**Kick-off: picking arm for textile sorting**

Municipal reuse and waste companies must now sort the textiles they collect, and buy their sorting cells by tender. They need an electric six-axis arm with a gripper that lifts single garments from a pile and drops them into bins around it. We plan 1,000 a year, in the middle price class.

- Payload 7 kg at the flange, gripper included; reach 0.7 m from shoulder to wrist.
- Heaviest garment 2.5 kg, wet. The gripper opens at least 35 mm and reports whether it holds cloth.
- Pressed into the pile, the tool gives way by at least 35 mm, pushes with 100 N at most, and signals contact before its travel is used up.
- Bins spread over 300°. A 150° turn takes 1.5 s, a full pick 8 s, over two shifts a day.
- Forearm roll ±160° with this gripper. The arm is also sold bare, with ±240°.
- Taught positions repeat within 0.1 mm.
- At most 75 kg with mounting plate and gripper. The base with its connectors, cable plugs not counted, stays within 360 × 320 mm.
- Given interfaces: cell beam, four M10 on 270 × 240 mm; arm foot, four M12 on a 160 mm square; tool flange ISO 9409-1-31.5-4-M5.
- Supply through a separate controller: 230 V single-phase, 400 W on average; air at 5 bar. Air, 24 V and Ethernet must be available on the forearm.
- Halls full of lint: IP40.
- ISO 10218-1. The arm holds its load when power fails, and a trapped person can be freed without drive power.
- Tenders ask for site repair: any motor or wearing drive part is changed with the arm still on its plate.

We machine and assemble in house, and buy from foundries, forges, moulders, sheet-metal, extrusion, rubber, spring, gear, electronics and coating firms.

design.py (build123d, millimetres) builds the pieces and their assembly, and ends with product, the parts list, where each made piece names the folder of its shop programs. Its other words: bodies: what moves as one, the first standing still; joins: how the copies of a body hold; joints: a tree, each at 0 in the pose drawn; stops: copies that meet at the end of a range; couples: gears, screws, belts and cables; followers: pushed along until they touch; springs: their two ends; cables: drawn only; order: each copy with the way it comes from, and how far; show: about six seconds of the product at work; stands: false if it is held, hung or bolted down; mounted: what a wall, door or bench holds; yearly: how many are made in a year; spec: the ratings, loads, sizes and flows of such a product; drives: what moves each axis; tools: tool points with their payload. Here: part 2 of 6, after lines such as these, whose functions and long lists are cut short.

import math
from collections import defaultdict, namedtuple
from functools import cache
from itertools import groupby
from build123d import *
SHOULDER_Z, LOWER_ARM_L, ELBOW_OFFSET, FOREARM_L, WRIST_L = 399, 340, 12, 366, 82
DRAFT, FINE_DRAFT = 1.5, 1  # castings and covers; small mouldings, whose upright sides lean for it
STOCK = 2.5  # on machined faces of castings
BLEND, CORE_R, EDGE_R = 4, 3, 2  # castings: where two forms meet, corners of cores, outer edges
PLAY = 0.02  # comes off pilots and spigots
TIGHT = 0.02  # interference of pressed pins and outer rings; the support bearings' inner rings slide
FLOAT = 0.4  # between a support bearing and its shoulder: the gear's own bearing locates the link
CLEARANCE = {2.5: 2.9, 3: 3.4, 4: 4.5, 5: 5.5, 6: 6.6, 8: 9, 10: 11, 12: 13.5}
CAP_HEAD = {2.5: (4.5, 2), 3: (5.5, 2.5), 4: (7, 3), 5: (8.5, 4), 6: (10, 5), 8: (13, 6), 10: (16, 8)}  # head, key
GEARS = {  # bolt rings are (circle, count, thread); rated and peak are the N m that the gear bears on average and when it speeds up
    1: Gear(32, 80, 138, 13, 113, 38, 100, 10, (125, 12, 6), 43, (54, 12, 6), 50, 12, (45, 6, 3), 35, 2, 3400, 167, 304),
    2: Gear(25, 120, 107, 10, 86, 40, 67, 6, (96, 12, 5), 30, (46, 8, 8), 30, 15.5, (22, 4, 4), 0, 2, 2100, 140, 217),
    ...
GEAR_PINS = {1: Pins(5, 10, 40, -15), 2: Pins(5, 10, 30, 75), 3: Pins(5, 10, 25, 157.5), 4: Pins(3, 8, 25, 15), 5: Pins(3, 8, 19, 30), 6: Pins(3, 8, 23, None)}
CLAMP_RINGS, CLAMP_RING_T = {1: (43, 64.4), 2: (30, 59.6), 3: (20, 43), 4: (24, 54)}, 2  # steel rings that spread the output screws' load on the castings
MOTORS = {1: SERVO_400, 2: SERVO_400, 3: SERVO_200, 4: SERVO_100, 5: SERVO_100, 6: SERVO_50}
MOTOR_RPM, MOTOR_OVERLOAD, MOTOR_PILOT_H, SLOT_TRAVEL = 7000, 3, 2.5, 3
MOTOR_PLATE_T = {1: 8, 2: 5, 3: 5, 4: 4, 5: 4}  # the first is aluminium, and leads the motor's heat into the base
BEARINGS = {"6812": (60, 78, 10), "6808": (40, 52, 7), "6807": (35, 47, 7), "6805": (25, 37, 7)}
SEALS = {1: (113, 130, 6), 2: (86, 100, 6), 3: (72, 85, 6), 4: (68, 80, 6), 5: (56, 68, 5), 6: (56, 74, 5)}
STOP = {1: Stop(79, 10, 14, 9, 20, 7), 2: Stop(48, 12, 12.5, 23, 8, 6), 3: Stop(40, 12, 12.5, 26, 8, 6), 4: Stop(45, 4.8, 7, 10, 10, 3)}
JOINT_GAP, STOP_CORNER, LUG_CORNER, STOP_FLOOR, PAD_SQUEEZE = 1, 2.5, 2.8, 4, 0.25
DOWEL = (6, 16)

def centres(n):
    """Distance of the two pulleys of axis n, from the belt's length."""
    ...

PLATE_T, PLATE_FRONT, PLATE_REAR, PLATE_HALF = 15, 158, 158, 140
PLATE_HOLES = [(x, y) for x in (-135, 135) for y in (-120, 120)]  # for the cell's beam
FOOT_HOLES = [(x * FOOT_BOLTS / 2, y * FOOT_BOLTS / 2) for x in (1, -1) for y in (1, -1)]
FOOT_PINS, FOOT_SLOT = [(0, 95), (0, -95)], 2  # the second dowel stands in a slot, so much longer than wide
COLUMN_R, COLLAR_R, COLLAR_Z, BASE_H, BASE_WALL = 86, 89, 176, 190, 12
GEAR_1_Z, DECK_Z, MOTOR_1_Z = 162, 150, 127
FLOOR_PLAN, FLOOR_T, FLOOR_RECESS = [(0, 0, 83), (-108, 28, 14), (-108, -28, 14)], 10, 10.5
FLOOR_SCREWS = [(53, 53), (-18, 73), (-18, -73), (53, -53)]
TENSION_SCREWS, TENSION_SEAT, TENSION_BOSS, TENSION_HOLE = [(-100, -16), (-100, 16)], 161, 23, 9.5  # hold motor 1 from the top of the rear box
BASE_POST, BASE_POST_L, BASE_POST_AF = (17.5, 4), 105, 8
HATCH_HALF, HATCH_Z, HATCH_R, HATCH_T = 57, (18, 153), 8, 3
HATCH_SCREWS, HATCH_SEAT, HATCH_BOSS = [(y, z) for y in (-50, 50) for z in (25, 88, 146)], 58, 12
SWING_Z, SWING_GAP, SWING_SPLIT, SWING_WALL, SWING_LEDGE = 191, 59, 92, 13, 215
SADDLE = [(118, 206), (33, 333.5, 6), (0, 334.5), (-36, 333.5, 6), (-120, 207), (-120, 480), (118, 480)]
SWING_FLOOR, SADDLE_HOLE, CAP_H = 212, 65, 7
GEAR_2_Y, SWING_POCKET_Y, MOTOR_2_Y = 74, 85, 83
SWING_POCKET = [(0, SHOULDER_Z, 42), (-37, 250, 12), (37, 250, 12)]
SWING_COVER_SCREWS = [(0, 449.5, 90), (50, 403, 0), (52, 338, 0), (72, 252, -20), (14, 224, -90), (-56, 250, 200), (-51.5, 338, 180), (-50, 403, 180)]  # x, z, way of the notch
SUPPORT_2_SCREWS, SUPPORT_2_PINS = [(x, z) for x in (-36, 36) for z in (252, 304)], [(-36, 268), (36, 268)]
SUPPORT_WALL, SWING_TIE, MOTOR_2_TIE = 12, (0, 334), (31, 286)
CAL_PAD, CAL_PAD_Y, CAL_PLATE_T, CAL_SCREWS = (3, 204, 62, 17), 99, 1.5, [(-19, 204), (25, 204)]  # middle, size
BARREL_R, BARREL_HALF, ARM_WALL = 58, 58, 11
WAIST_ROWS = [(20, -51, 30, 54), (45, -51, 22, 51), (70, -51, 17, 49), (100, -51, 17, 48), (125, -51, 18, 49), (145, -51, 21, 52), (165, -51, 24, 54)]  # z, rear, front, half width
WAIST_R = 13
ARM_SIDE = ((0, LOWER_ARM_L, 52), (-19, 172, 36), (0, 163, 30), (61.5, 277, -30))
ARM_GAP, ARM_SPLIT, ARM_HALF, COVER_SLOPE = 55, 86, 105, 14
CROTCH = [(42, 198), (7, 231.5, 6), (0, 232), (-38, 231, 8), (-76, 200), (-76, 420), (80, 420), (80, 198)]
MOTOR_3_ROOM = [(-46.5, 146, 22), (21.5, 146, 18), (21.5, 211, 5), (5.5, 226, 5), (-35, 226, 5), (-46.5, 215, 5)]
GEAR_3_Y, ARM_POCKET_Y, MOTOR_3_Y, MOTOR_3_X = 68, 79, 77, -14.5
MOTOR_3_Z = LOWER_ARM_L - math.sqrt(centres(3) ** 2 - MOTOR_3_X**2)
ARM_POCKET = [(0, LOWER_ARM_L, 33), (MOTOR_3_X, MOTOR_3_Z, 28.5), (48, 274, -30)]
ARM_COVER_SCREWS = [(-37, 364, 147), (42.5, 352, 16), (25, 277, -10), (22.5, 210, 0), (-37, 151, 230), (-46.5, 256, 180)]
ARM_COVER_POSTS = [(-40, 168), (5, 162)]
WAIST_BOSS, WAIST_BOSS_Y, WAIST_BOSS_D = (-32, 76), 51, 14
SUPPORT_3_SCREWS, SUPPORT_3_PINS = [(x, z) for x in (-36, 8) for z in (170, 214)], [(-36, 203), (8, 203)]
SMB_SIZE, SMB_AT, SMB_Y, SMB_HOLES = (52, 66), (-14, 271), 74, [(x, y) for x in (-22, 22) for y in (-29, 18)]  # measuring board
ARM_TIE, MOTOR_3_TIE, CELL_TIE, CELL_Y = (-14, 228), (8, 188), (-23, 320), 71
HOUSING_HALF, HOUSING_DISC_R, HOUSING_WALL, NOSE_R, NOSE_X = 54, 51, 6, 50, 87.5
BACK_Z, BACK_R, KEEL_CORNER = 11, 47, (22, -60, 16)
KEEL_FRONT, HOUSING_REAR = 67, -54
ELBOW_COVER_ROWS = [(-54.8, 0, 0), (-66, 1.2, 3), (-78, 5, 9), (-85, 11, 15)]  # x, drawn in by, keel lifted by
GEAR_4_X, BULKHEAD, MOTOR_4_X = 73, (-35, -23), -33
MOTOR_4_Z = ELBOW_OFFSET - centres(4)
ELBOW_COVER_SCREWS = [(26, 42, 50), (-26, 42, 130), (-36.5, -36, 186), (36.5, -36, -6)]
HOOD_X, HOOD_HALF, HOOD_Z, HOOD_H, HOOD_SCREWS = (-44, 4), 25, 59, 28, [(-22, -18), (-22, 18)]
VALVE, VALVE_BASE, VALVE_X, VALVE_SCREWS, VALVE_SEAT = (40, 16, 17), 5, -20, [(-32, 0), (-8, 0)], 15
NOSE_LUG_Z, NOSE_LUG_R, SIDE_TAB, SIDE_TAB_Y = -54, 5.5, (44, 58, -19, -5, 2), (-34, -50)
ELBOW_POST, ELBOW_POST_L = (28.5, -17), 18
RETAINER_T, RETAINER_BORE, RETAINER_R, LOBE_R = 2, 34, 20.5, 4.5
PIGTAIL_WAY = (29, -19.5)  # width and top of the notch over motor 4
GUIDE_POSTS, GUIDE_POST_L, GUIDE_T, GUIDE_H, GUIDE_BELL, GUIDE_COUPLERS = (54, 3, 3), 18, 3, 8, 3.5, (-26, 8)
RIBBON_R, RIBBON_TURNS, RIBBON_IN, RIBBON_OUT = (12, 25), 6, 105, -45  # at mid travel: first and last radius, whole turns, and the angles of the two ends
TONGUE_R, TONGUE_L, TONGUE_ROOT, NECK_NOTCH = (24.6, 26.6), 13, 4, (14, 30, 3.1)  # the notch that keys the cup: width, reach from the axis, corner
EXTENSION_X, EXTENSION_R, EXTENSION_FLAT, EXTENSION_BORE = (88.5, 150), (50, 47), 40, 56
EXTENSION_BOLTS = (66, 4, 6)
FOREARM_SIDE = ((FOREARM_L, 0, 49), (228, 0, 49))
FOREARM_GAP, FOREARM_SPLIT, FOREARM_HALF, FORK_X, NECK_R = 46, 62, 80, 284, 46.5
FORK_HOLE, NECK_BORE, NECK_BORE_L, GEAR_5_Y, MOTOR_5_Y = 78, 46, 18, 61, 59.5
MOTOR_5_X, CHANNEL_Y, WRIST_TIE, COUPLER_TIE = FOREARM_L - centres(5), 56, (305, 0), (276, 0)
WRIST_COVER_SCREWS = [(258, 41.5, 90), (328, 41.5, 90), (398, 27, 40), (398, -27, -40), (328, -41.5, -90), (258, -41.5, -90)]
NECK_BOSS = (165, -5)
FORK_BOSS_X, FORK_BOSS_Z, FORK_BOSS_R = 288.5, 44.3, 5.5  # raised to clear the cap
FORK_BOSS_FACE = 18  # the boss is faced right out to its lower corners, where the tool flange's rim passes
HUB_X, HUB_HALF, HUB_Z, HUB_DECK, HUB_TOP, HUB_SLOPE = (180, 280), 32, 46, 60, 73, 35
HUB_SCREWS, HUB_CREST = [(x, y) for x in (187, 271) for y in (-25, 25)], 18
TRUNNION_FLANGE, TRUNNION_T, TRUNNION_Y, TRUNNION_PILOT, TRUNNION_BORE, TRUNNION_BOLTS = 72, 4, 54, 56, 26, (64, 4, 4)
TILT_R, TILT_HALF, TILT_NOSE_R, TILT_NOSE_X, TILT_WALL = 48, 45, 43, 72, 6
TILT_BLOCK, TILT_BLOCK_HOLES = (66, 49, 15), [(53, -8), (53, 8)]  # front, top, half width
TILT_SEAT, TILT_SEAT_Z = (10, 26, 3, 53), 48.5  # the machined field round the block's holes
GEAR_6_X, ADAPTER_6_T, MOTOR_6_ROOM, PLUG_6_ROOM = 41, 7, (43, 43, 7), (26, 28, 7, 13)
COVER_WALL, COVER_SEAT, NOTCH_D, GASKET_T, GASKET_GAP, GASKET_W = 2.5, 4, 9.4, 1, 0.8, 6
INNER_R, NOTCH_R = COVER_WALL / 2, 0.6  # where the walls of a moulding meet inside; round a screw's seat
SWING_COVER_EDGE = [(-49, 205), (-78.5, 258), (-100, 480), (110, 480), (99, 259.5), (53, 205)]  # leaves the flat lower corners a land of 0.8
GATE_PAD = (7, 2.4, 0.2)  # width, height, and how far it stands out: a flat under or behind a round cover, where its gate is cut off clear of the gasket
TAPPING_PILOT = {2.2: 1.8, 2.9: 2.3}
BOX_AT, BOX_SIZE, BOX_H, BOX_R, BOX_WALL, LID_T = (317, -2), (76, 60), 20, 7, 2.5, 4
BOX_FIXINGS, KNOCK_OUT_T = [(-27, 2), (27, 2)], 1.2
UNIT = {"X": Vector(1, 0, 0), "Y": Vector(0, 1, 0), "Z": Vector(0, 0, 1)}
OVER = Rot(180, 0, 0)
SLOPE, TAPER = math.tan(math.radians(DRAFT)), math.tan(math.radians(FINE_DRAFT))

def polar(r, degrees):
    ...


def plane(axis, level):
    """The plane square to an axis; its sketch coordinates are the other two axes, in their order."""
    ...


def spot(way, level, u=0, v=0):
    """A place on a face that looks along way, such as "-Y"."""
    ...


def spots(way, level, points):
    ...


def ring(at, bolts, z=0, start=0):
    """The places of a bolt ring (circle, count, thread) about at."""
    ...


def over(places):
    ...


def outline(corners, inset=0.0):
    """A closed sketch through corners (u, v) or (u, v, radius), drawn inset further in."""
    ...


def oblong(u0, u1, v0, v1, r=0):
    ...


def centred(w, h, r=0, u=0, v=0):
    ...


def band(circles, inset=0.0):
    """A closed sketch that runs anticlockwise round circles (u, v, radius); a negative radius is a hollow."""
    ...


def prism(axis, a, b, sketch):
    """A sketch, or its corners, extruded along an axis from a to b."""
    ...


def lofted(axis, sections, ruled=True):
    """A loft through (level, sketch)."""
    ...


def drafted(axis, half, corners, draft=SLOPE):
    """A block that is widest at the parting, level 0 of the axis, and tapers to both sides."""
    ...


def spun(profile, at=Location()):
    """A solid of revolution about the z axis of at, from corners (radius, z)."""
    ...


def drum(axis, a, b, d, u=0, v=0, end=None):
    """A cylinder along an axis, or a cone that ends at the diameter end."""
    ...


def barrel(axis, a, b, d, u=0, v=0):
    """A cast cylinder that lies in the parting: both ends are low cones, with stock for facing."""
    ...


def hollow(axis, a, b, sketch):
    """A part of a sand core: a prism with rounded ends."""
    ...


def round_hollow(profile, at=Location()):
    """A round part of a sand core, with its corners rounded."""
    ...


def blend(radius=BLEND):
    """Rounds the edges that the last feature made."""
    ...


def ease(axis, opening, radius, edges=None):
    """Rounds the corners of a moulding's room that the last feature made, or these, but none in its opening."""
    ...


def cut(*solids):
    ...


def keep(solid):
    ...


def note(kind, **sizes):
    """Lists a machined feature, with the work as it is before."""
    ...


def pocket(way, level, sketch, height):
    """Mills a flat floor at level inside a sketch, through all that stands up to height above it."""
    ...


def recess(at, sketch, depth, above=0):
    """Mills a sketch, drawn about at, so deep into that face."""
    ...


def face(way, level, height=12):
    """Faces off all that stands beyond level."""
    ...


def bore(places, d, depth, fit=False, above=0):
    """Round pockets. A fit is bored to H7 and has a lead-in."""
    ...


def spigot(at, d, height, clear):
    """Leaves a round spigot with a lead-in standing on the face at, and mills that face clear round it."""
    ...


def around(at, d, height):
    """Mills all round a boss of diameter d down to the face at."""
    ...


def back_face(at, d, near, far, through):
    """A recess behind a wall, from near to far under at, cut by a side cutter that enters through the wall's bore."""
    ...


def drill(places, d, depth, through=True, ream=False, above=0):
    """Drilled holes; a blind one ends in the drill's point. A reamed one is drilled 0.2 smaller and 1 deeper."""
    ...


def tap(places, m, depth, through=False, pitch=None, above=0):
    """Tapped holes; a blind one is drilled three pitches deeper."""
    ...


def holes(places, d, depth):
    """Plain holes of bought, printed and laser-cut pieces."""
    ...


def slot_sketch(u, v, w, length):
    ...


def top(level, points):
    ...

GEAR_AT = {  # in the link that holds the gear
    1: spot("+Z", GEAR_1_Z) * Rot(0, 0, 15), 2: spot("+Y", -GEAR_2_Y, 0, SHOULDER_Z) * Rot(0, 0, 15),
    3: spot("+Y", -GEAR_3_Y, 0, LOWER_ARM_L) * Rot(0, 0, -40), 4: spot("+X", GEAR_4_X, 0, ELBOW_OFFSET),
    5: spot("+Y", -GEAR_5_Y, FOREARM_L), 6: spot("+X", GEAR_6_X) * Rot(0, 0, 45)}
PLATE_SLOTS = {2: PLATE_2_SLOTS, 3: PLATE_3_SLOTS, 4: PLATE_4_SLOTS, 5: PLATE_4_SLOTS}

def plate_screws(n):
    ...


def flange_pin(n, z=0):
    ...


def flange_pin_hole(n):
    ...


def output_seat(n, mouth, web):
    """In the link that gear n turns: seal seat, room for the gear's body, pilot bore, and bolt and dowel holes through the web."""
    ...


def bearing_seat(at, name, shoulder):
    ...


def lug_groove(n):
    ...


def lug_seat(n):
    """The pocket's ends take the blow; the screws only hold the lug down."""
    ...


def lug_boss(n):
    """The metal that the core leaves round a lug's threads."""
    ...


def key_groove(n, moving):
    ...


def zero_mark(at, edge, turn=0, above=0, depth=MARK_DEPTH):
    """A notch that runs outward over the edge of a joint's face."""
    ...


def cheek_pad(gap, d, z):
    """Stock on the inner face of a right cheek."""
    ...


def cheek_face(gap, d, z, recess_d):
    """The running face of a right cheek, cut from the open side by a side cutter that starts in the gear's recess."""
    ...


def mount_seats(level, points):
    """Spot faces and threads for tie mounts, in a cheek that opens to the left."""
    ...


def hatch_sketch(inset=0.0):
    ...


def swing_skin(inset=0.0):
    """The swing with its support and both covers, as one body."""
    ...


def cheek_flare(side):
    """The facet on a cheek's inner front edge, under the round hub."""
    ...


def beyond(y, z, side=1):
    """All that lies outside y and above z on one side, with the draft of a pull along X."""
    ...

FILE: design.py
@cache
def swing_outside():
    with BuildPart() as part:
        add(swing_skin())
        keep(drafted("X", 130, oblong(-SWING_SPLIT - 2 * STOCK, SWING_SPLIT + 2 * STOCK, SWING_Z - 2 * STOCK, 600)))
        cut(prism("Y", -100, 100, SADDLE) & beyond(-SWING_GAP, 100))
        blend(EDGE_R)
        cut(cheek_flare(-1))
        cut(beyond(SWING_GAP + 2 * STOCK, SWING_LEDGE + 2 * STOCK))
        x, z, w, h = CAL_PAD
        add(drafted("X", w / 2 + x + 6, oblong(-CAL_PAD_Y - STOCK, -70, z - h / 2 - 1.5, z + h / 2 + 1.5)) & prism("Y", -110, -60, centred(w + 3, h + 6, 8, x, z)))
        blend(EDGE_R)
        add(cheek_pad(SWING_GAP, 2 * BARREL_R - 5, SHOULDER_Z))
    return part.part


def motor_window(n):
    """The opening through which a motor is slid into its link, as (along the belt, across)."""
    return MOTORS[n].frame + SLOT_TRAVEL + 2, MOTORS[n].frame + 2


@cache
def swing_core():
    g, motor_z = GEARS[1], SHOULDER_Z - centres(2)
    with BuildPart() as part:
        add(swing_skin(SWING_WALL))
        keep(prism("X", -120, 120, oblong(-GEAR_2_Y + 1, SWING_GAP - 13, SWING_FLOOR + STOCK, 345, 6)))
        cut(prism("Y", -100, 100, outline(SADDLE, -SWING_WALL)))
        add(round_hollow([(0, SWING_Z - 35), (g.body / 2 - 1, SWING_Z - 35), (g.body / 2 - 1, GEAR_1_Z + g.length - STOCK),
                          (g.out_pilot / 2 - STOCK, GEAR_1_Z + g.length - STOCK), (g.out_pilot / 2 - STOCK, SWING_FLOOR + 8), (0, SWING_FLOOR + 8)]))
        add(prism("Y", 30, SWING_GAP + 35, oblong(-24, 24, 228, 322, 12)))
        add(prism("Y", -SWING_POCKET_Y - 5, -60, centred(56, 58, 10, 0, motor_z)))
        add(hollow("Y", -SWING_SPLIT - 35, -SWING_POCKET_Y, band(SWING_POCKET)))
        add(drum("Y", -SWING_POCKET_Y - 5, -GEAR_2_Y + 5, GEARS[2].pilot - 2 * STOCK, 0, SHOULDER_Z))
        add(drum("Y", -GEAR_2_Y + STOCK, -SWING_GAP + 25, GEARS[2].flange - 4, 0, SHOULDER_Z))
    return part.part


def gear_seat_behind(n, split):
    """Pilot bore, recess, tapped holes and dowel hole of a gear that sits on a cheek's inner side; all are cut from outside."""
    g, gap = GEARS[n], {2: SWING_GAP, 3: ARM_GAP}[n]
    wall = split + GEAR_AT[n].position.Y
    outside = GEAR_AT[n] * OVER * Pos(0, 0, wall)
    bore(outside * Pos(0, 0, -7), g.pilot, wall - 7 + STOCK + 1, fit=True)
    back_face(outside, g.flange + 1, wall, split - gap + STOCK + 1, g.pilot)
    tap(over(ring(GEAR_AT[n], g.bolts, -wall)), g.bolts[2], wall + 1, through=True)
    drill([GEAR_AT[n] * flange_pin(n, -wall) * OVER], GEAR_PINS[n].d - TIGHT, wall + 1, ream=True)


def make_swing():
    motor_z = SHOULDER_Z - centres(2)
    with BuildPart() as part:
        add(swing_outside())
        cut(swing_core())
        face("-Z", SWING_Z)
        output_seat(1, GEAR_1_Z + GEARS[1].length - SWING_Z, SWING_FLOOR - GEAR_1_Z - GEARS[1].length)
        back_face(spot("-Z", SWING_Z), GEARS[1].out_bolts[0] + 12, SWING_FLOOR - SWING_Z, SWING_FLOOR - SWING_Z + STOCK + 1.5, GEARS[1].out_pilot)
        key_groove(1, moving=True)
        zero_mark(spot("-Z", SWING_Z), COLLAR_R)
        face("-Y", -CAL_PAD_Y)
        pocket("-Y", -SWING_SPLIT, oblong(-130, 130, SWING_LEDGE, 490), 10)
        gear_seat_behind(2, SWING_SPLIT)
        pocket("-Y", -MOTOR_2_Y, centred(90, 68, 7, 0, motor_z), SWING_SPLIT - MOTOR_2_Y)
        pocket("-Y", -GEAR_2_Y + 3, centred(*motor_window(2)[::-1], 6, 0, motor_z), MOTOR_2_Y - GEAR_2_Y + 3)
        tap(plate_screws(2), 5, MOTOR_2_Y - GEAR_2_Y + 4)
        tap(spots("-Y", -SWING_SPLIT, SWING_COVER_SCREWS), 4, 9)
        tap(spots("-Y", -CAL_PAD_Y, CAL_SCREWS), 3, 8)
        pocket("+Y", SWING_GAP, oblong(-130, 130, SWING_LEDGE, 370), 42)
        cheek_face(SWING_GAP, 2 * BARREL_R + 1, SHOULDER_Z, GEARS[2].flange - 5)
        zero_mark(spot("+Y", -SWING_GAP, 0, SHOULDER_Z), BARREL_R)
        tap(spots("+Y", SWING_GAP, SUPPORT_2_SCREWS), 6, 14, through=True)
        drill(spots("+Y", SWING_GAP, SUPPORT_2_PINS), DOWEL[0] - TIGHT, DOWEL[1] / 2, through=False, ream=True)
        bore(spot("+Z", SADDLE[2][1] + 1), SADDLE_HOLE, SWING_WALL + 14)
    return part.part


def support_spigot(n, name, gap, split, z):
    """The inner face of a support with its hollow spigot, bearing shoulder and stop groove."""
    d, _, w = BEARINGS[name]
    face("-Y", gap - 1 - w)
    spigot(spot("-Y", gap - 1 + FLOAT, 0, z), d - PLAY, w + FLOAT, d + 24)
    around(spot("-Y", gap, 0, z), d + 4, w + 1)
    bore(spot("-Y", gap - 1 - w, 0, z), d - (12 if n == 2 else 8), w + STOP[n].depth + STOP_FLOOR + 3, fit=True)
    lug_groove(n)
    face("+Y", split)


def groove_floor(n, gap, z):
    """The metal that the core leaves under a support's stop groove."""
    return drum("Y", 0, gap + STOP[n].depth + STOP_FLOOR, 2 * STOP[n].radius + STOP[n].width + 2 * STOP_FLOOR, 0, z)


@cache
def swing_support_outside():
    d, _, w = BEARINGS["6812"]
    with BuildPart() as part:
        add(swing_skin())
        keep(drafted("X", 130, oblong(SWING_GAP - 2 * STOCK, SWING_SPLIT + 2 * STOCK, SWING_LEDGE + 0.5, 600)))
        cut(cheek_flare(1))
        add(barrel("Y", SWING_GAP - 1 - w, SWING_GAP, d + 2 * STOCK, 0, SHOULDER_Z))
        blend(CORE_R)
    return part.part


@cache
def swing_support_core():
    with BuildPart() as part:
        add(hollow("Y", SWING_GAP + SUPPORT_WALL + STOCK, SWING_SPLIT + 35, band([SWING_POCKET[0], (-37, 240, 12), (37, 240, 12)])))
        cut(groove_floor(2, SWING_GAP, SHOULDER_Z))
        add(prism("Y", SWING_GAP - 30, SWING_SPLIT, oblong(-24, 24, 230, 322, 12)))
        add(drum("Y", SWING_GAP - 42, SWING_SPLIT, BEARINGS["6812"][0] - 17, 0, SHOULDER_Z))
    return part.part


def support_screws(gap, screws, pins, m):
    bore(spots("+Y", gap + SUPPORT_WALL, screws), CAP_HEAD[m][0] + 2, 0, above=35)
    drill(spots("-Y", gap, screws), CLEARANCE[m], SUPPORT_WALL + 1)
    drill(spots("-Y", gap, pins), DOWEL[0], SUPPORT_WALL + STOCK + 1, ream=True)


def make_swing_support():
    with BuildPart() as part:
        add(swing_support_outside())
        cut(swing_support_core())
        support_spigot(2, "6812", SWING_GAP, SWING_SPLIT, SHOULDER_Z)
        support_screws(SWING_GAP, SUPPORT_2_SCREWS, SUPPORT_2_PINS, 6)
        mount_seats(SWING_GAP + SUPPORT_WALL, [SWING_TIE, MOTOR_2_TIE])
        tap(spots("+Y", SWING_SPLIT, SWING_COVER_SCREWS), 4, 9)
    return part.part


@cache
def cheek_skin(side, split, half):
    """A fork with its two covers, as one body: the side outline, and the covers' sloping edges."""
    knee = half - COVER_SLOPE
    stations = [(-half, COVER_SLOPE + 1), (-knee, 1.5), (-split, 1.3), (split, 1.3), (knee, 1.5), (half, COVER_SLOPE + 1)]
    skin = lofted("Y", [(y, band(side, i)) for y, i in stations])
    return skin.fillet(4, [e for e in skin.edges() if e.bounding_box().size.Y < 0.1 and e.center().Y < -split - 1])


def cheek_room(side, split, half):
    """The room under a right cheek's cover."""
    opening, run = 1 - split - GASKET_GAP, COVER_SLOPE - COVER_WALL
    with BuildPart() as room:
        extrude(plane("Y", opening) * Face(band(side, 1.3 + COVER_WALL)), half - COVER_WALL + opening, dir=(0, -1, 0), taper=DRAFT)
        roof = room.faces().sort_by(Axis.Y)[0]
        chamfer(roof.edges(), run + 0.3, run + 1, reference=roof)
        ease("Y", opening, 2, [e for e in room.edges() if e.bounding_box().size.Y < 0.1])
    return room.part


def waist(inset=0.0):
    """The lower arm's waist; its sides are crowned for draft."""
    def section(rear, front, half):
        side = [(front, half - front * SLOPE, WAIST_R), (0, half, 60), (rear, half + rear * SLOPE, WAIST_R)]
        return outline([*side, *[(x, -y, r) for x, y, r in side[::-1]]], inset)
    return lofted("Z", [(z, section(*sizes)) for z, *sizes in WAIST_ROWS], ruled=False)


@cache
def lower_arm_outside():
    with BuildPart() as part:
        add(prism("Y", -ARM_HALF, ARM_HALF, band(ARM_SIDE, 1.3)))
        keep(drafted("X", 130, oblong(-ARM_SPLIT - 4, ARM_GAP + 4, 0, 600)))
        cut(prism("Y", -100, 100, CROTCH) & beyond(-ARM_GAP, 100))
        blend(EDGE_R)
        add(waist())
        blend()
        add(barrel("Y", -BARREL_HALF, BARREL_HALF, 2 * BARREL_R))
        blend()
        add(cheek_pad(ARM_GAP, 2 * HOUSING_DISC_R - 5, LOWER_ARM_L))
        add(drum("Y", -WAIST_BOSS_Y - STOCK, ARM_WALL - WAIST_BOSS_Y, WAIST_BOSS_D, *WAIST_BOSS, WAIST_BOSS_D + 2))
    return part.part

@cache
def lower_arm_core():
    g, web = GEARS[2], GEARS[2].length - GEAR_2_Y
    with BuildPart() as part:
        add(waist(ARM_WALL))
        add(hollow("Y", -GEAR_3_Y + 1, ARM_GAP - 11, MOTOR_3_ROOM))
        cut(drum("Y", -70, web + 12 + STOCK, 2 * BARREL_R - 12))
        add(hollow("Y", web + 12 + STOCK, BARREL_HALF - 17, Wire.make_circle(BARREL_R - ARM_WALL)))
        cut(lug_boss(2))
        add(round_hollow([(0, -BARREL_HALF - 35), (g.body / 2 - 1, -BARREL_HALF - 35), (g.body / 2 - 1, web - STOCK), (g.out_pilot / 2 - STOCK, web - STOCK), (g.out_pilot / 2 - STOCK, 0),
                  (33.5, 0), (33.5, BARREL_HALF + 35), (0, BARREL_HALF + 35)], spot("+Y", 0)))
        add(prism("Y", 30, ARM_GAP + 30, oblong(-29, 1.5, 148, 220, 10)))
        add(prism("Y", -ARM_POCKET_Y - 5, -60, centred(54, 58, 10, MOTOR_3_X, MOTOR_3_Z)))
        add(hollow("Y", -ARM_SPLIT - 30, -ARM_POCKET_Y, band(ARM_POCKET)))
        add(drum("Y", -ARM_POCKET_Y - 5, -GEAR_3_Y + 5, GEARS[3].pilot - 2 * STOCK, 0, LOWER_ARM_L))
        add(drum("Y", -GEAR_3_Y + STOCK, -ARM_GAP + 25, GEARS[3].flange - 4, 0, LOWER_ARM_L))
    return part.part


def plate_3_sketch(grow=0.0, slide=0.0):
    """Motor plate 3, x along the belt; or the room in which it slides so far each way."""
    corners = [(31, -31, 7), (47, -16, 7), (47, 16, 7), (31, 31, 7), (-31, 31, 7), (-33, 9, 3), (-46, 7, 6), (-46, -7, 6), (-33, -9, 3), (-31, -31, 7)]
    return outline([(x + math.copysign(slide, x), y, r) for x, y, r in corners], -grow)


WAIST_SCREW = spot("-Y", -WAIST_BOSS_Y, *WAIST_BOSS)


def make_lower_arm():
    web = GEARS[2].length - GEAR_2_Y
    with BuildPart() as part:
        add(lower_arm_outside())
        cut(lower_arm_core())
        face("-Y", -ARM_SPLIT)
        pocket("-Y", -BARREL_HALF, centred(150, 150), 12)
        output_seat(2, BARREL_HALF + web, 12)
        zero_mark(spot("-Y", -BARREL_HALF), BARREL_R)
        gear_seat_behind(3, ARM_SPLIT)
        bore(over(ring(GEAR_AT[3], GEARS[3].bolts, GEAR_3_Y - ARM_POCKET_Y - 1)), 6.5, 0, above=7)  # flats for the drill, which starts at the pocket's edge
        pocket("-Y", -MOTOR_3_Y, plate_3_sketch(0.6, SLOT_TRAVEL / 2).moved(Pos(MOTOR_3_X, MOTOR_3_Z) * Rot(0, 0, 90)), ARM_SPLIT - MOTOR_3_Y)
        pocket("-Y", -GEAR_3_Y + 3, centred(MOTORS[3].frame + 1.5, MOTORS[3].frame + SLOT_TRAVEL + 1, 8, MOTOR_3_X, MOTOR_3_Z), MOTOR_3_Y - GEAR_3_Y + 3)
        tap(plate_screws(3), 5, 9)
        tap(spots("-Y", -ARM_SPLIT, ARM_COVER_SCREWS), 4, 9)
        bore(WAIST_SCREW, WAIST_BOSS_D + 2, 0, above=STOCK + 1)
        tap([WAIST_SCREW], 4, 7)
        pocket("+Y", BARREL_HALF, centred(150, 150), 12)
        pocket("+Y", ARM_GAP, oblong(-90, 70, 110, 270), 8)
        bearing_seat(spot("+Y", BARREL_HALF), "6812", 72)
        bore(spot("+Y", web + 12), 62, 0, above=STOCK + 1)
        lug_seat(2)
        cheek_face(ARM_GAP, 2 * HOUSING_DISC_R + 2, LOWER_ARM_L, GEARS[3].flange - 5)
        zero_mark(spot("+Y", -ARM_GAP, 0, LOWER_ARM_L), HOUSING_DISC_R, -90)
        tap(spots("+Y", ARM_GAP, SUPPORT_3_SCREWS), 6, 12, through=True)
        drill(spots("+Y", ARM_GAP, SUPPORT_3_PINS), DOWEL[0] - TIGHT, DOWEL[1] / 2, through=False, ream=True)
    return part.part


SMB_POSTS = [(SMB_AT[0] + x, SMB_AT[1] + z) for x, z in SMB_HOLES]


@cache
def arm_support_outside():
    d, _, w = BEARINGS["6808"]
    with BuildPart() as part:
        add(prism("Y", 0, ARM_HALF, band(ARM_SIDE, 1.3)))
        keep(drafted("X", 130, oblong(ARM_GAP - 4, ARM_SPLIT + 4, 0, 600)))
        add(barrel("Y", ARM_GAP - 1 - w, ARM_GAP, d + 2 * STOCK, 0, LOWER_ARM_L))
        blend(CORE_R)
    return part.part


@cache
def arm_support_core():
    with BuildPart() as part:
        add(hollow("Y", ARM_GAP + SUPPORT_WALL + STOCK, ARM_SPLIT + 35, band([(0, LOWER_ARM_L, 33), (-30, 300, 12.5), (-28, 174, 14.5), (2, 164, 14), (47, 277, -31)])))
        cut(groove_floor(3, ARM_GAP, LOWER_ARM_L))
        cut(*[drum("Y", 0, SMB_Y + STOCK, 10, *p) for p in SMB_POSTS])
        add(prism("Y", ARM_GAP - 30, ARM_SPLIT, oblong(-29, 1.5, 156, 220, 10)))
        add(drum("Y", ARM_GAP - 38, ARM_SPLIT, BEARINGS["6808"][0] - 13, 0, LOWER_ARM_L))
    return part.part


def make_arm_support():
    with BuildPart() as part:
        add(arm_support_outside())
        cut(arm_support_core())
        support_spigot(3, "6808", ARM_GAP, ARM_SPLIT, LOWER_ARM_L)
        support_screws(ARM_GAP, SUPPORT_3_SCREWS, SUPPORT_3_PINS, 6)
        mount_seats(ARM_GAP + SUPPORT_WALL, [ARM_TIE, MOTOR_3_TIE])
        mount_seats(CELL_Y, [CELL_TIE])
        bore(spots("+Y", SMB_Y, SMB_POSTS), 12, 0, above=20)
        tap(spots("+Y", SMB_Y, SMB_POSTS), 3, 7.5)
        tap(spots("+Y", ARM_SPLIT, ARM_COVER_SCREWS), 4, 9)
    return part.part


def keel_sketch(inset=0.0, lift=0.0):
    """The housing's section: a round back, and a keel whose bottom is crowned for draft. lift shortens the keel."""
    y, low, corner = KEEL_CORNER
    return band([(0, BACK_Z, BACK_R), (-y, low + lift, corner), (0, low + lift + 9, corner + 10), (y, low + lift, corner)], inset)


@cache
def housing_outside():
    with BuildPart() as part:
        add(prism("X", -70, 80, keel_sketch()))
        keep(drafted("Y", 60, oblong(HOUSING_REAR - 4, KEEL_FRONT + 1, -120, 120)))
        add(spun([(0, 20), (NOSE_R - 8, 20), (NOSE_R, 70), (NOSE_R, NOSE_X + STOCK), (0, NOSE_X + STOCK + 5)], spot("+X", 0, 0, ELBOW_OFFSET)))
        add(lofted("Y", [(y, Wire.make_circle(HOUSING_DISC_R + (HOUSING_HALF - abs(y)) * SLOPE)) for y in (-HOUSING_HALF - STOCK, 0, HOUSING_HALF + STOCK)]))
        blend()
        add(drafted("Y", HOOD_HALF, oblong(HOOD_X[0] - 1, HOOD_X[1] + 1, 35, HOOD_Z + STOCK, 3)))
        add(drafted("Y", 9, oblong(KEEL_FRONT - 4, NOSE_X + STOCK, NOSE_LUG_Z - NOSE_LUG_R, -30, 4)))
        add(lofted("Y", [(y, outline(oblong(*SIDE_TAB), (SIDE_TAB_Y[0] - y) * SLOPE)) for y in SIDE_TAB_Y]))
    return part.part


@cache
def housing_core():
    g, web = GEARS[3], GEARS[3].length - GEAR_3_Y
    with BuildPart() as part:
        add(hollow("X", BULKHEAD[1], KEEL_FRONT - 5, keel_sketch(HOUSING_WALL)))
        add(hollow("X", HOUSING_REAR - 35, BULKHEAD[0], keel_sketch(HOUSING_WALL)))
        cut(*[drum("X", HOUSING_REAR - 40, BULKHEAD[0] + 1, 11, *p[:2]) for p in ELBOW_COVER_SCREWS])
        cut(drum("Y", -70, web + 8, g.body + 15), drum("Y", -70, web + 9 + STOCK, 46), lug_boss(3))
        add(round_hollow([(0, -HOUSING_HALF - 30), (g.body / 2 - 1, -HOUSING_HALF - 30), (g.body / 2 - 1, web - STOCK), (g.out_pilot / 2 - STOCK, web - STOCK), (g.out_pilot / 2 - STOCK, 0),
                  (20.5, 0), (20.5, HOUSING_HALF + 30), (0, HOUSING_HALF + 30)], spot("+Y", 0)))
        add(round_hollow([(0, -45), (13.5, -45), (13.5, 50), (GEARS[4].pilot / 2 - STOCK, 50), (GEARS[4].pilot / 2 - STOCK, GEAR_4_X + STOCK), (GEARS[4].flange / 2 - 2, GEAR_4_X + STOCK),
                  (GEARS[4].flange / 2 - 2, NOSE_X + 35), (0, NOSE_X + 35)], spot("+X", 0, 0, ELBOW_OFFSET)))
        add(prism("X", -45, -10, centred(36, 38, 8, 0, MOTOR_4_Z)))
        add(prism("X", -45, -10, oblong(20, 38.5, -12.5, 10, 7)))  # the harness's way to the rear
    return part.part


BEARING_4_AT = spot("-X", MOTOR_4_X, 0, ELBOW_OFFSET)
GUIDE_AT = BEARING_4_AT * Pos(0, 0, RETAINER_T + GUIDE_POST_L)
ELBOW_POST_AT = spot("-X", MOTOR_4_X, *ELBOW_POST)


def guide_posts(at=Location(), z=0):
    return ring(at, GUIDE_POSTS, z, 90)


def lobes():
    return [(p.position.X, p.position.Y, LOBE_R) for p in guide_posts()]


def retainer_sketch(grow=0.0):
    return band([circle for lobe in lobes() for circle in (lobe, (0, 0, RETAINER_R))], -grow)


def make_elbow_housing():
    g, web = GEARS[4], GEARS[3].length - GEAR_3_Y
    with BuildPart() as part:
        add(housing_outside())
        cut(housing_core())
        face("-Y", -HOUSING_HALF)
        output_seat(3, HOUSING_HALF + web, 9)
        zero_mark(spot("-Y", -HOUSING_HALF), HOUSING_DISC_R, 90)
        face("+Y", HOUSING_HALF)
        bearing_seat(spot("+Y", HOUSING_HALF), "6808", 46)
        bore(spot("+Y", web + 9), 44, 0, above=HOUSING_HALF - web - 9)
        lug_seat(3)
        face("+X", NOSE_X)
        bore(spot("+X", NOSE_X, 0, ELBOW_OFFSET), g.flange + 0.6, NOSE_X - GEAR_4_X)
        bore(GEAR_AT[4], g.pilot, GEAR_4_X - KEEL_FRONT + 6, fit=True)
        tap(ring(GEAR_AT[4], g.bolts), g.bolts[2], GEAR_4_X - KEEL_FRONT + 6, through=True)
        tap([spot("+X", NOSE_X, 0, NOSE_LUG_Z)], 4, 8)
        flange_pin_hole(4)
        key_groove(4, moving=False)
        zero_mark(spot("+X", NOSE_X, 0, ELBOW_OFFSET), NOSE_R, 90)
        face("-X", HOUSING_REAR)
        recess(BEARING_4_AT, retainer_sketch(1), 0, above=MOTOR_4_X - HOUSING_REAR)
        bearing_seat(BEARING_4_AT, "6805", RETAINER_BORE)
        tap(guide_posts(BEARING_4_AT), 3, BULKHEAD[1] - MOTOR_4_X + 2)
        pocket("-X", MOTOR_4_X, centred(61.5, 44, 8, 0, MOTOR_4_Z), MOTOR_4_X - HOUSING_REAR)
        pocket("-X", BULKHEAD[1] + 1, centred(43, 43, 6, 0, MOTOR_4_Z), BULKHEAD[1] + 1 - MOTOR_4_X)
        pocket("-X", BULKHEAD[1] + 1, oblong(-PIGTAIL_WAY[0] / 2, PIGTAIL_WAY[0] / 2, MOTOR_4_Z, PIGTAIL_WAY[1], 6), BULKHEAD[1] + 1 - HOUSING_REAR)
        tap(plate_screws(4), 4, BULKHEAD[1] - MOTOR_4_X + 2)
        tap(spots("-X", HOUSING_REAR, ELBOW_COVER_SCREWS), 4, 9)
        bore(ELBOW_POST_AT, 7, 0, above=5)
        tap([ELBOW_POST_AT], 3, 7)
        pocket("+Z", HOOD_Z, oblong(HOOD_X[0] - 12, HOOD_X[1] + 12, -40, 40, 10), 5)
        tap(top(HOOD_Z, HOOD_SCREWS), 4, 9)
        tap(top(HOOD_Z, VALVE_SCREWS), 3, 9)
    return part.part


@cache
def extension_outside():
    (a, b), (big, small) = EXTENSION_X, EXTENSION_R
    scallop = [(a + 7, big + 2), (a + 15, EXTENSION_FLAT, 6), (b - 13, EXTENSION_FLAT, 6), (b - 5, big), (b - 5, 70), (a + 7, 70)]
    with BuildPart() as part:
        add(spun([(0, a - STOCK - 5), (big, a - STOCK), (big, a + 6), (small, b - 6), (small, b + STOCK), (0, b + STOCK + 5)], spot("+X", 0)))
        cut(*[prism("Y", -45, 45, scallop).moved(Rot(45 + 90 * k, 0, 0)) for k in range(4)])
    return part.part


@cache
def extension_core():
    g, (a, b) = GEARS[4], EXTENSION_X
    web = GEAR_4_X + g.length
    return round_hollow([(0, a - 35), (g.body / 2 - 1, a - 35), (g.body / 2 - 1, web - STOCK), (g.out_pilot / 2 - STOCK, web - STOCK), (g.out_pilot / 2 - STOCK, web + 8 + STOCK),
                 (EXTENSION_BORE / 2 - STOCK, web + 8 + STOCK), (EXTENSION_BORE / 2 - STOCK, b + 35), (0, b + 35)], spot("+X", 0))


HUB_ROOM = [(187, -16, 6), (208, -16, 4), (208, -26, 6), (256, -26, 6), (256, 26, 6), (208, 26, 6), (208, 16, 4), (187, 16, 6)]
EXTENSION_PIN_TURN = 45
EXTENSION_PIN = polar(EXTENSION_BOLTS[0] / 2 + 1, EXTENSION_PIN_TURN)


def make_extension():
    (a, b), web = EXTENSION_X, GEAR_4_X + GEARS[4].length
    with BuildPart() as part:
        add(extension_outside())
        cut(extension_core())
        face("-X", a)
        output_seat(4, web - a, 8)
        key_groove(4, moving=True)
        zero_mark(spot("-X", a), NOSE_R, -90)
        face("+X", b)
        bore(spot("+X", b), EXTENSION_BORE, b - web - 8, fit=True)
        tap(ring(spot("+X", b), EXTENSION_BOLTS), EXTENSION_BOLTS[2], 12)
        drill([spot("+X", b, *EXTENSION_PIN)], DOWEL[0] - TIGHT, DOWEL[1] / 2, through=False, ream=True)
    return part.part


@cache
def forearm_outside():
    rear = EXTENSION_X[1]
    with BuildPart() as part:
        add(prism("Y", -FOREARM_HALF, FOREARM_HALF, band(FOREARM_SIDE, 1.3)))
        keep(drafted("Z", 60, oblong(100, 500, -FOREARM_SPLIT - 4, FOREARM_SPLIT + 4)))
        cut(drafted("Z", 60, oblong(FORK_X + 1, 500, -FOREARM_GAP, FOREARM_GAP, 8), -SLOPE))
        blend(EDGE_R)
        add(spun([(0, rear - 9), (EXTENSION_BORE / 2 + STOCK, rear - 6.5), (EXTENSION_BORE / 2 + STOCK + 1, rear - 4), (NECK_R, rear - STOCK), (NECK_R, 226), (0, 226)], spot("+X", 0)))
        blend()
        add(lofted("Z", [(z, outline(oblong(HUB_X[0] - 1, HUB_X[1] + 1, -HUB_HALF - 1, HUB_HALF + 1, 8), (z - HUB_Z) * 0.08)) for z in (20, HUB_Z + STOCK)]))
        add(drum("Y", -NECK_R - 3, -NECK_R + 4, 10, NECK_BOSS[0], 0, 13))
        blend(1.5)
        for side in (1, -1):  # stock on the running faces
            add(drum("Y", -50, 50, 2 * TILT_R - 6, FOREARM_L) & drafted("Z", 60, oblong(300, 430, *sorted((side * (FOREARM_GAP - STOCK), side * 60)))))
        boss = prism("X", FORK_X - 1, FORK_X + 10, band([(0, FORK_BOSS_Z, FORK_BOSS_R), (0, FORK_BOSS_Z - 10, FORK_BOSS_R + 0.4)]))
        add(boss & drafted("Z", 60, oblong(FORK_X - 5, FORK_BOSS_X + STOCK, -20, 20)))
    return part.part


@cache
def forearm_core():
    rear = EXTENSION_X[1]
    with BuildPart() as part:
        add(hollow("Y", -49, 52, [(192, -38, 30), (FORK_X - 7, -38, 6), (FORK_X - 7, 38, 6), (192, 38, 30)]))
        add(round_hollow([(0, rear - 35), (20, rear - 35), (20, rear + 10 + STOCK), (39.5, rear + 10 + STOCK), (39.5, FORK_X - 8),
                          (FORK_HOLE / 2 - STOCK, FORK_X - 7), (FORK_HOLE / 2 - STOCK, FORK_X + 22), (0, FORK_X + 22)], spot("+X", 0)))
        add(prism("Y", 30, FOREARM_SPLIT + 30, oblong(208, 270, -29, 29, 14)))
        add(prism("Y", -FOREARM_SPLIT - 30, -30, centred(38, 36, 8, MOTOR_5_X)))
    return part.part


FORK_SCREW = spot("+X", FORK_BOSS_X, 0, FORK_BOSS_Z)


def make_forearm():
    g, rear, (wide, reach, corner) = GEARS[5], EXTENSION_X[1], NECK_NOTCH
    with BuildPart() as part:
        add(forearm_outside())
        cut(forearm_core())
        face("-X", rear - 4)
        spigot(spot("-X", rear), EXTENSION_BORE - PLAY, 4, 2 * NECK_R + 4)
        drill(over(ring(spot("+X", rear), EXTENSION_BOLTS)), CLEARANCE[EXTENSION_BOLTS[2]], 14)
        drill([spot("-X", rear, *EXTENSION_PIN)], DOWEL[0], 14, ream=True)
        bore(spot("-X", rear - 4), NECK_BORE, NECK_BORE_L)
        recess(spot("-X", rear - 4) * Rot(0, 0, -RIBBON_OUT), oblong(reach - wide, reach, -wide / 2, wide / 2, corner), NECK_BORE_L)
        back_face(spot("-X", rear), FORK_HOLE, 10, 10 + STOCK + 1.5, NECK_BORE)
        face("-Y", -FOREARM_SPLIT)
        bore(spot("-Y", -FOREARM_SPLIT, FOREARM_L), g.flange + 1, FOREARM_SPLIT - GEAR_5_Y + g.thick)
        bore(GEAR_AT[5] * Pos(0, 0, g.thick) * OVER, g.body, GEAR_5_Y - g.thick - FOREARM_GAP + STOCK + 0.5, fit=True)
        flange_pin_hole(5)
        tap(over(ring(GEAR_AT[5], g.bolts, g.thick)), g.bolts[2], GEAR_5_Y - g.thick - FOREARM_GAP + 0.5, through=True)
        pocket("-Y", -MOTOR_5_Y, centred(46, 62, 8, MOTOR_5_X), FOREARM_SPLIT - MOTOR_5_Y)
        pocket("-Y", -48, centred(*motor_window(5), 6, MOTOR_5_X), MOTOR_5_Y - 48)
        tap(plate_screws(5), 4, MOTOR_5_Y - 48, through=True)
        tap(spots("-Y", -FOREARM_SPLIT, WRIST_COVER_SCREWS), 4, 9)
        tap([spot("-Y", -NECK_R - 3, NECK_BOSS[0])], 4, 11, through=True)
        face("+Y", FOREARM_SPLIT)
        bore(spot("+Y", FOREARM_SPLIT, FOREARM_L), TRUNNION_FLANGE + 1, FOREARM_SPLIT - TRUNNION_Y)
        bore(spot("+Y", TRUNNION_Y, FOREARM_L), TRUNNION_PILOT, TRUNNION_Y - FOREARM_GAP + STOCK + 0.5, fit=True)
        for way, y in (("-Y", -FOREARM_SPLIT), ("+Y", FOREARM_SPLIT)):  # the running faces, each through its own bore
            back_face(spot(way, y, FOREARM_L), 2 * TILT_R + 1, FOREARM_SPLIT - FOREARM_GAP, FOREARM_SPLIT - FOREARM_GAP + 4, TRUNNION_PILOT)
        tap(ring(spot("+Y", TRUNNION_Y, FOREARM_L), TRUNNION_BOLTS, start=45), 4, TRUNNION_Y - FOREARM_GAP + 0.5, through=True)
        pocket("+Y", CHANNEL_Y, oblong(255, FOREARM_L - 20, -14, 14, 8), FOREARM_SPLIT - CHANNEL_Y)  # cable channel
        tap(spots("+Y", CHANNEL_Y, [WRIST_TIE, COUPLER_TIE]), 3, 6.5)
        tap(spots("+Y", FOREARM_SPLIT, WRIST_COVER_SCREWS), 4, 9)
        pocket("+Z", HUB_Z, oblong(HUB_X[0] - 8, HUB_X[1] + 2, -HUB_HALF - 2, HUB_HALF + 2, 8), 5)
        pocket("+Z", 24, HUB_ROOM, HUB_Z - 24)
        tap(top(HUB_Z, HUB_SCREWS), 4, 20, through=True)
        zero_mark(spot("+Z", TILT_R, FOREARM_L, -FOREARM_GAP), 3, -90, above=1)
        back_face(spot("+X", FORK_X + 9), FORK_HOLE, 0, 18, FORK_HOLE - 2 * STOCK - 1)
        bore(FORK_SCREW, FORK_BOSS_FACE, 0, above=STOCK + 1)
        tap([FORK_SCREW], 3, 6.3)
    return part.part


@cache
def tilt_body_outside():
    front, high, half = TILT_BLOCK
    with BuildPart() as part:
        add(barrel("Y", -TILT_HALF, TILT_HALF, 2 * TILT_R))
        add(spun([(0, 0), (TILT_NOSE_R, 0), (TILT_NOSE_R, TILT_NOSE_X + STOCK), (0, TILT_NOSE_X + STOCK + 4)], spot("+X", 0)))
        blend(CORE_R)
        add(lofted("Z", [(28, outline(oblong(14, front + 3, -half - 12, half + 12, 4))), (high, outline(oblong(36, front, -half, half, 3)))]))
    return part.part


@cache
def tilt_body_core():
    web, seat = GEARS[5].length - GEAR_5_Y, GEAR_6_X - ADAPTER_6_T
    with BuildPart() as part:
        add(hollow("Y", web + 5.5 + STOCK, TILT_HALF - 11, Wire.make_circle(TILT_R - TILT_WALL)))
        cut(drum("X", seat - 12, 60, 110))
        add(round_hollow([(0, 0), (25.5, 0), (25.5, seat + STOCK), (34.5, seat + STOCK), (34.5, TILT_NOSE_X + 35), (0, TILT_NOSE_X + 35)], spot("+X", 0)))
        cut(drum("Y", -40, web + 5.5 + STOCK, 62))
        add(drum("Y", 0, TILT_HALF + 30, 36))
    return part.part


def make_tilt_body():
    g, web, seat = GEARS[6], GEARS[5].length - GEAR_5_Y, GEAR_6_X - ADAPTER_6_T
    with BuildPart() as part:
        add(tilt_body_outside())
        cut(tilt_body_core())
        face("-Y", -TILT_HALF)
        output_seat(5, TILT_HALF + web, 5.5)
        face("+Y", TILT_HALF)
        bearing_seat(spot("+Y", TILT_HALF), "6807", 41)
        bore(spot("+Y", web + 5.5), 34, 0, above=TILT_HALF - web - 5.5)
        face("+X", TILT_NOSE_X)
        bore(spot("+X", TILT_NOSE_X), SEALS[6][1], TILT_NOSE_X - seat, fit=True)
        recess(spot("+X", seat), centred(*MOTOR_6_ROOM), 22)  # square, so that gear 5's web stays whole
        recess(spot("+X", seat), centred(*PLUG_6_ROOM), 22)
        zero_mark(spot("+X", TILT_NOSE_X), TILT_NOSE_R - 2, 90)
        tap(ring(GEAR_AT[6], g.bolts, -ADAPTER_6_T), g.bolts[2], 8)
        pocket("+Z", TILT_SEAT_Z, centred(*TILT_SEAT), TILT_BLOCK[1] - TILT_SEAT_Z)
        tap(top(TILT_SEAT_Z, TILT_BLOCK_HOLES), 3, 5)
        zero_mark(spot("+Z", TILT_R, 0, -TILT_HALF), 3, 90, above=1)
    return part.part


# ================================================================ moulded covers and their gaskets
# Each cover has three forms: its outside, the room that the core leaves, and the notches and holes that the cavity makes.
def notch(axis, a, b, screw, d):
    """A drafted notch round a screw (u, v, way), open along its way."""
    u, v, way = screw
    grown = lambda by: outline(slot_sketch(15, 0, d + 2 * by, 30)).moved(Pos(u, v) * Rot(0, 0, way))
    return lofted(axis, [(a, grown(0)), (b, grown(abs(b - a) * SLOPE))])


def gate_pad(axis, rim, edge, way):
    """The flat for a gate, where the rim reaches edge from the origin along way."""
    width, height, proud = GATE_PAD
    plan = oblong(edge - 2, edge + proud, -width / 2, width / 2)
    return lofted(axis, [(rim - h, outline(plan, h * TAPER).moved(Rot(0, 0, way))) for h in (0, height)])


def cover_forms(axis, rim, outside, inside, screws, posts=(), corner=INNER_R):
    """The forms of a cover that stands on rim and leaves toward the minus side of the axis."""
    with BuildPart() as room:
        add(inside)
        for boss in [*[notch(axis, rim + 2, rim - 34, s, NOTCH_D + 2 * COVER_WALL - 0.6) for s in screws], *posts]:
            cut(boss)
            ease(axis, rim + 1, corner)
    seats = [notch(axis, rim - COVER_SEAT, rim - 36, s, NOTCH_D) for s in screws]
    dents = [seat.fillet(NOTCH_R, seat.faces().sort_by(Axis((0, 0, 0), UNIT[axis]))[-1].edges()) + drum(axis, rim - COVER_SEAT - 1, rim + 1, CLEARANCE[4] + 0.2, *s[:2], CLEARANCE[4])
             for seat, s in zip(seats, screws)]
    return outside, room.part, dents


def moulded(outside, room, dents):
    with BuildPart() as part:
        add(outside)
        cut(room)
        cut(*dents)
    return part.part


def outside_of(y, bottom=-200):
    """All that lies to the right of y and above bottom, whose underside is drafted."""
    return prism("X", -200, 600, [(y, bottom), (y - 60, bottom + 60 * SLOPE), (y - 60, 600), (y, 600)])


@cache
def swing_cover_forms():
    rim = -SWING_SPLIT - GASKET_GAP
    outside = swing_skin() & outside_of(rim, SWING_LEDGE + 0.7) & lofted("Y", [(rim, outline(SWING_COVER_EDGE)), (rim - 30, outline(SWING_COVER_EDGE, 30 * SLOPE))])
    return cover_forms("Y", rim, outside, swing_skin(COVER_WALL) & outside_of(rim + 1, SWING_LEDGE + 0.7 + COVER_WALL), SWING_COVER_SCREWS, corner=0.9)

@cache
def arm_cover_forms():
    rim, sizes = -ARM_SPLIT - GASKET_GAP, (ARM_SIDE, ARM_SPLIT, ARM_HALF)
    outside = (cheek_skin(*sizes) & outside_of(rim)) + [drum("Y", -ARM_HALF - 2, -ARM_HALF + 8.5, 8.5, *p, 9.5) & cheek_posts() for p in ARM_COVER_POSTS]
    outside += gate_pad("Y", rim, ARM_SIDE[2][2] - ARM_SIDE[2][1] - 1.3, -90)
    outside, room, dents = cover_forms("Y", rim, outside, cheek_room(*sizes), ARM_COVER_SCREWS)
    return outside, room, dents + [drum("Y", -ARM_HALF - 3, -ARM_HALF + 2, 4.4, *p, 4.1) for p in ARM_COVER_POSTS]


def cheek_posts():
    return prism("Y", -ARM_HALF - 5, -ARM_SPLIT, band(ARM_SIDE, 3))


BOX_POSTS = [(BOX_AT[0] + x, BOX_AT[1] + z) for x, z in BOX_FIXINGS]


@cache
def wrist_cover_forms():
    rim, sizes = -FOREARM_SPLIT - GASKET_GAP, (FOREARM_SIDE, FOREARM_SPLIT, FOREARM_HALF)
    posts = [drum("Y", -FOREARM_HALF, -FOREARM_HALF + 9, 6.5, *p, 6) for p in BOX_POSTS]  # for the junction box
    outside = (cheek_skin(*sizes) & outside_of(rim)) + gate_pad("Y", rim, FOREARM_SIDE[1][2] - FOREARM_SIDE[1][0] - 1.3, 180)
    outside, room, dents = cover_forms("Y", rim, outside, cheek_room(*sizes), WRIST_COVER_SCREWS, posts)
    return outside, room + pilots(spots("+Y", -FOREARM_HALF + 9, BOX_POSTS), 2.9, 9 - COVER_WALL), dents


@cache
def elbow_cover_forms():
    rim, rows = ELBOW_COVER_ROWS[0][0], ELBOW_COVER_ROWS
    outside = lofted("X", [(x, keel_sketch(by, lift)) for x, by, lift in rows], ruled=False) + gate_pad("X", rim, -keel_sketch().bounding_box().min.Y, -90)
    inner = [(rim + 1, 0, 0), *rows[1:-1], (rows[-1][0] + COVER_WALL, rows[-1][1] - 2, rows[-1][2] - 2)]
    inside = lofted("X", [(x, keel_sketch(by + COVER_WALL, lift)) for x, by, lift in inner], ruled=False)
    inside = inside.fillet(2 * INNER_R, inside.faces().sort_by(Axis.X)[0].edges())
    return cover_forms("X", rim, outside, inside, ELBOW_COVER_SCREWS)


@cache
def make_right_swing_cover():
    return moulded(*swing_cover_forms())


def make_left_swing_cover():
    return mirror(make_right_swing_cover(), Plane.XZ)


@cache
def make_right_arm_cover():
    return moulded(*arm_cover_forms())


def make_left_arm_cover():
    return mirror(make_right_arm_cover(), Plane.XZ)


@cache
def make_left_wrist_cover():
    return moulded(*wrist_cover_forms())


def make_right_wrist_cover():
    with BuildPart() as part:
        add(make_left_wrist_cover())
        drill(spots("-Y", -FOREARM_HALF, BOX_POSTS), TAPPING_PILOT[2.9], 10)
    return part.part


def make_elbow_cover():
    return moulded(*elbow_cover_forms())


@cache
def base_cover_forms():
    """The curved front cover, filled, and its screw pockets."""
    with BuildPart() as part:
        add(lofted("X", [(HATCH_SEAT - 2, hatch_sketch()), (COLUMN_R + 2, hatch_sketch(0.6))]))
        cut(drum("Z", 0, BASE_H, 2 * (COLUMN_R - HATCH_T + 0.3)))
        add([drum("X", HATCH_SEAT, 76, HATCH_BOSS - 0.6, *p, HATCH_BOSS + 0.2) for p in HATCH_SCREWS])
        keep(drum("Z", 0, BASE_H, 2 * COLUMN_R))
    pockets = [spun([(0, 0), (CLEARANCE[4] / 2, 0), (CLEARANCE[4] / 2 + 0.1, COVER_SEAT), (4.1, COVER_SEAT), (4.5, 20), (0, 20)], p) for p in spots("+X", HATCH_SEAT, HATCH_SCREWS)]
    return part.part, pockets


def make_base_cover():
    filled, pockets = base_cover_forms()
    with BuildPart() as part:
        add(filled)
        cut(*pockets)
    return part.part


def gasket(outer, inner, screws):
    """A flat gasket between two outlines, with an eye at each screw."""
    with BuildPart() as part:
        with BuildSketch():
            add(inner)
            with Locations(*[s[:2] for s in screws]):
                Circle(6, mode=Mode.SUBTRACT)
        opening = extrude(amount=GASKET_T, mode=Mode.PRIVATE)
        extrude(outer, GASKET_T, dir=(0, 0, 1))
        cut(opening)
        holes(top(GASKET_T, screws), CLEARANCE[4], GASKET_T)
    return part.part


def make_swing_gasket():
    def edge(inset):
        section = (swing_skin(inset) & outside_of(-SWING_SPLIT, SWING_LEDGE + 0.7 + inset) & prism("Y", -130, 0, SWING_COVER_EDGE)).faces().sort_by(Axis.Y)[-1]
        return plane("Y", -SWING_SPLIT).to_local_coords(section)
    return gasket(edge(0), edge(GASKET_W), SWING_COVER_SCREWS)


def make_arm_gasket():
    return gasket(Face(band(ARM_SIDE, 1.3)), Face(band(ARM_SIDE, 1.3 + GASKET_W)), ARM_COVER_SCREWS)


def make_wrist_gasket():
    return gasket(Face(band(FOREARM_SIDE, 1.3)), Face(band(FOREARM_SIDE, 1.3 + GASKET_W)), WRIST_COVER_SCREWS)


def make_elbow_gasket():
    return gasket(Face(keel_sketch()), Face(keel_sketch(GASKET_W - 0.5)), ELBOW_COVER_SCREWS)


# ================================================================ plates
def blank(sketch, thick):
    """The laser-cut blank of a plate."""
    extrude(Face(sketch if isinstance(sketch, Wire) else outline(sketch)), thick, dir=(0, 0, 1))


def lasered(thick):
    """Marks the plate as it leaves the laser; what follows is machined."""
    note("laser", thick=thick)


def make_mounting_plate():
    with BuildPart() as part:
        blank(oblong(-PLATE_REAR, PLATE_FRONT, -PLATE_HALF, PLATE_HALF, 6), PLATE_T)
        lasered(PLATE_T)
        drill(top(PLATE_T, PLATE_HOLES), CLEARANCE[10], PLATE_T)
        tap(top(PLATE_T, FOOT_HOLES), 12, PLATE_T, through=True)
        drill(top(PLATE_T, FOOT_PINS), DOWEL[0] - TIGHT, PLATE_T, ream=True)
    return part.part


FLOOR_SINK = 6


def make_floor_plate():
    with BuildPart() as part:
        blank(band(FLOOR_PLAN), FLOOR_T)
        lasered(FLOOR_T)
        bore(spots("-Z", FLOOR_SINK, [*FLOOR_SCREWS, BASE_POST]), 9.5, 0, above=FLOOR_SINK)
        drill(spots("-Z", FLOOR_SINK, [*FLOOR_SCREWS, BASE_POST]), CLEARANCE[5], FLOOR_T - FLOOR_SINK)
        bore(top(FLOOR_T, [(-centres(1), 0)]), MOTORS[1].frame, 4.5)  # room for the end of motor 1
    return part.part


def motor_bolts(motor, z=0):
    return ring(Location(), motor.bolts, z, 45)


def motor_plate(n, sketch):
    """A plate that slides along x to tension the belt: in its own slots, or (axis 1) in the base's wide holes."""
    motor, thick = MOTORS[n], MOTOR_PLATE_T[n]
    with BuildPart() as part:
        blank(sketch, thick)
        holes(top(thick, [(0, 0)]), motor.pilot + 0.4, thick)
        if n > 1:
            cut(*[prism("Z", 0, thick, slot_sketch(*p, CLEARANCE[motor.bolts[2]], SLOT_TRAVEL)) for p in PLATE_SLOTS[n]])
        lasered(thick)
        tap(motor_bolts(motor, thick), motor.bolts[2], thick, through=True)
        if n == 1:
            tap(top(thick, [(x + centres(1), y) for x, y in TENSION_SCREWS]), 5, thick, through=True)
    return part.part


def make_motor_plate_1():
    return motor_plate(1, oblong(-50, 30, -31, 31, 5))


def make_motor_plate_2():
    return motor_plate(2, centred(63, 88, 7))


def make_motor_plate_3():
    return motor_plate(3, plate_3_sketch())


def make_wrist_motor_plate():
    return motor_plate(4, centred(41, 60, 8))


def make_bearing_retainer():
    """Lies on the 6805's outer ring, under the three posts of the harness guide."""
    with BuildPart() as part:
        blank(retainer_sketch(), RETAINER_T)
        holes(top(RETAINER_T, [(0, 0)]), RETAINER_BORE, RETAINER_T)
        holes(guide_posts(z=RETAINER_T), CLEARANCE[3], RETAINER_T)
        lasered(RETAINER_T)
    return part.part


def clamp_ring(n):
    """Lies under the heads of a gear's output screws. The fourth also keeps the harness bush in."""
    (inside, outside), bolts = CLAMP_RINGS[n], GEARS[n].out_bolts
    with BuildPart() as part:
        blank(Wire.make_circle(outside / 2), CLAMP_RING_T)
        holes(top(CLAMP_RING_T, [(0, 0)]), inside, CLAMP_RING_T)
        holes(ring(Location(), bolts, CLAMP_RING_T), CLEARANCE[bolts[2]], CLAMP_RING_T)
        lasered(CLAMP_RING_T)
    return part.part


def make_clamp_ring_1():
    return clamp_ring(1)


def make_clamp_ring_2():
    return clamp_ring(2)


def make_clamp_ring_3():
    return clamp_ring(3)


def make_clamp_ring_4():
    return clamp_ring(4)


def port_holes(places, port, depth):
    tap(places, port.m, depth, through=True, pitch=port.pitch)
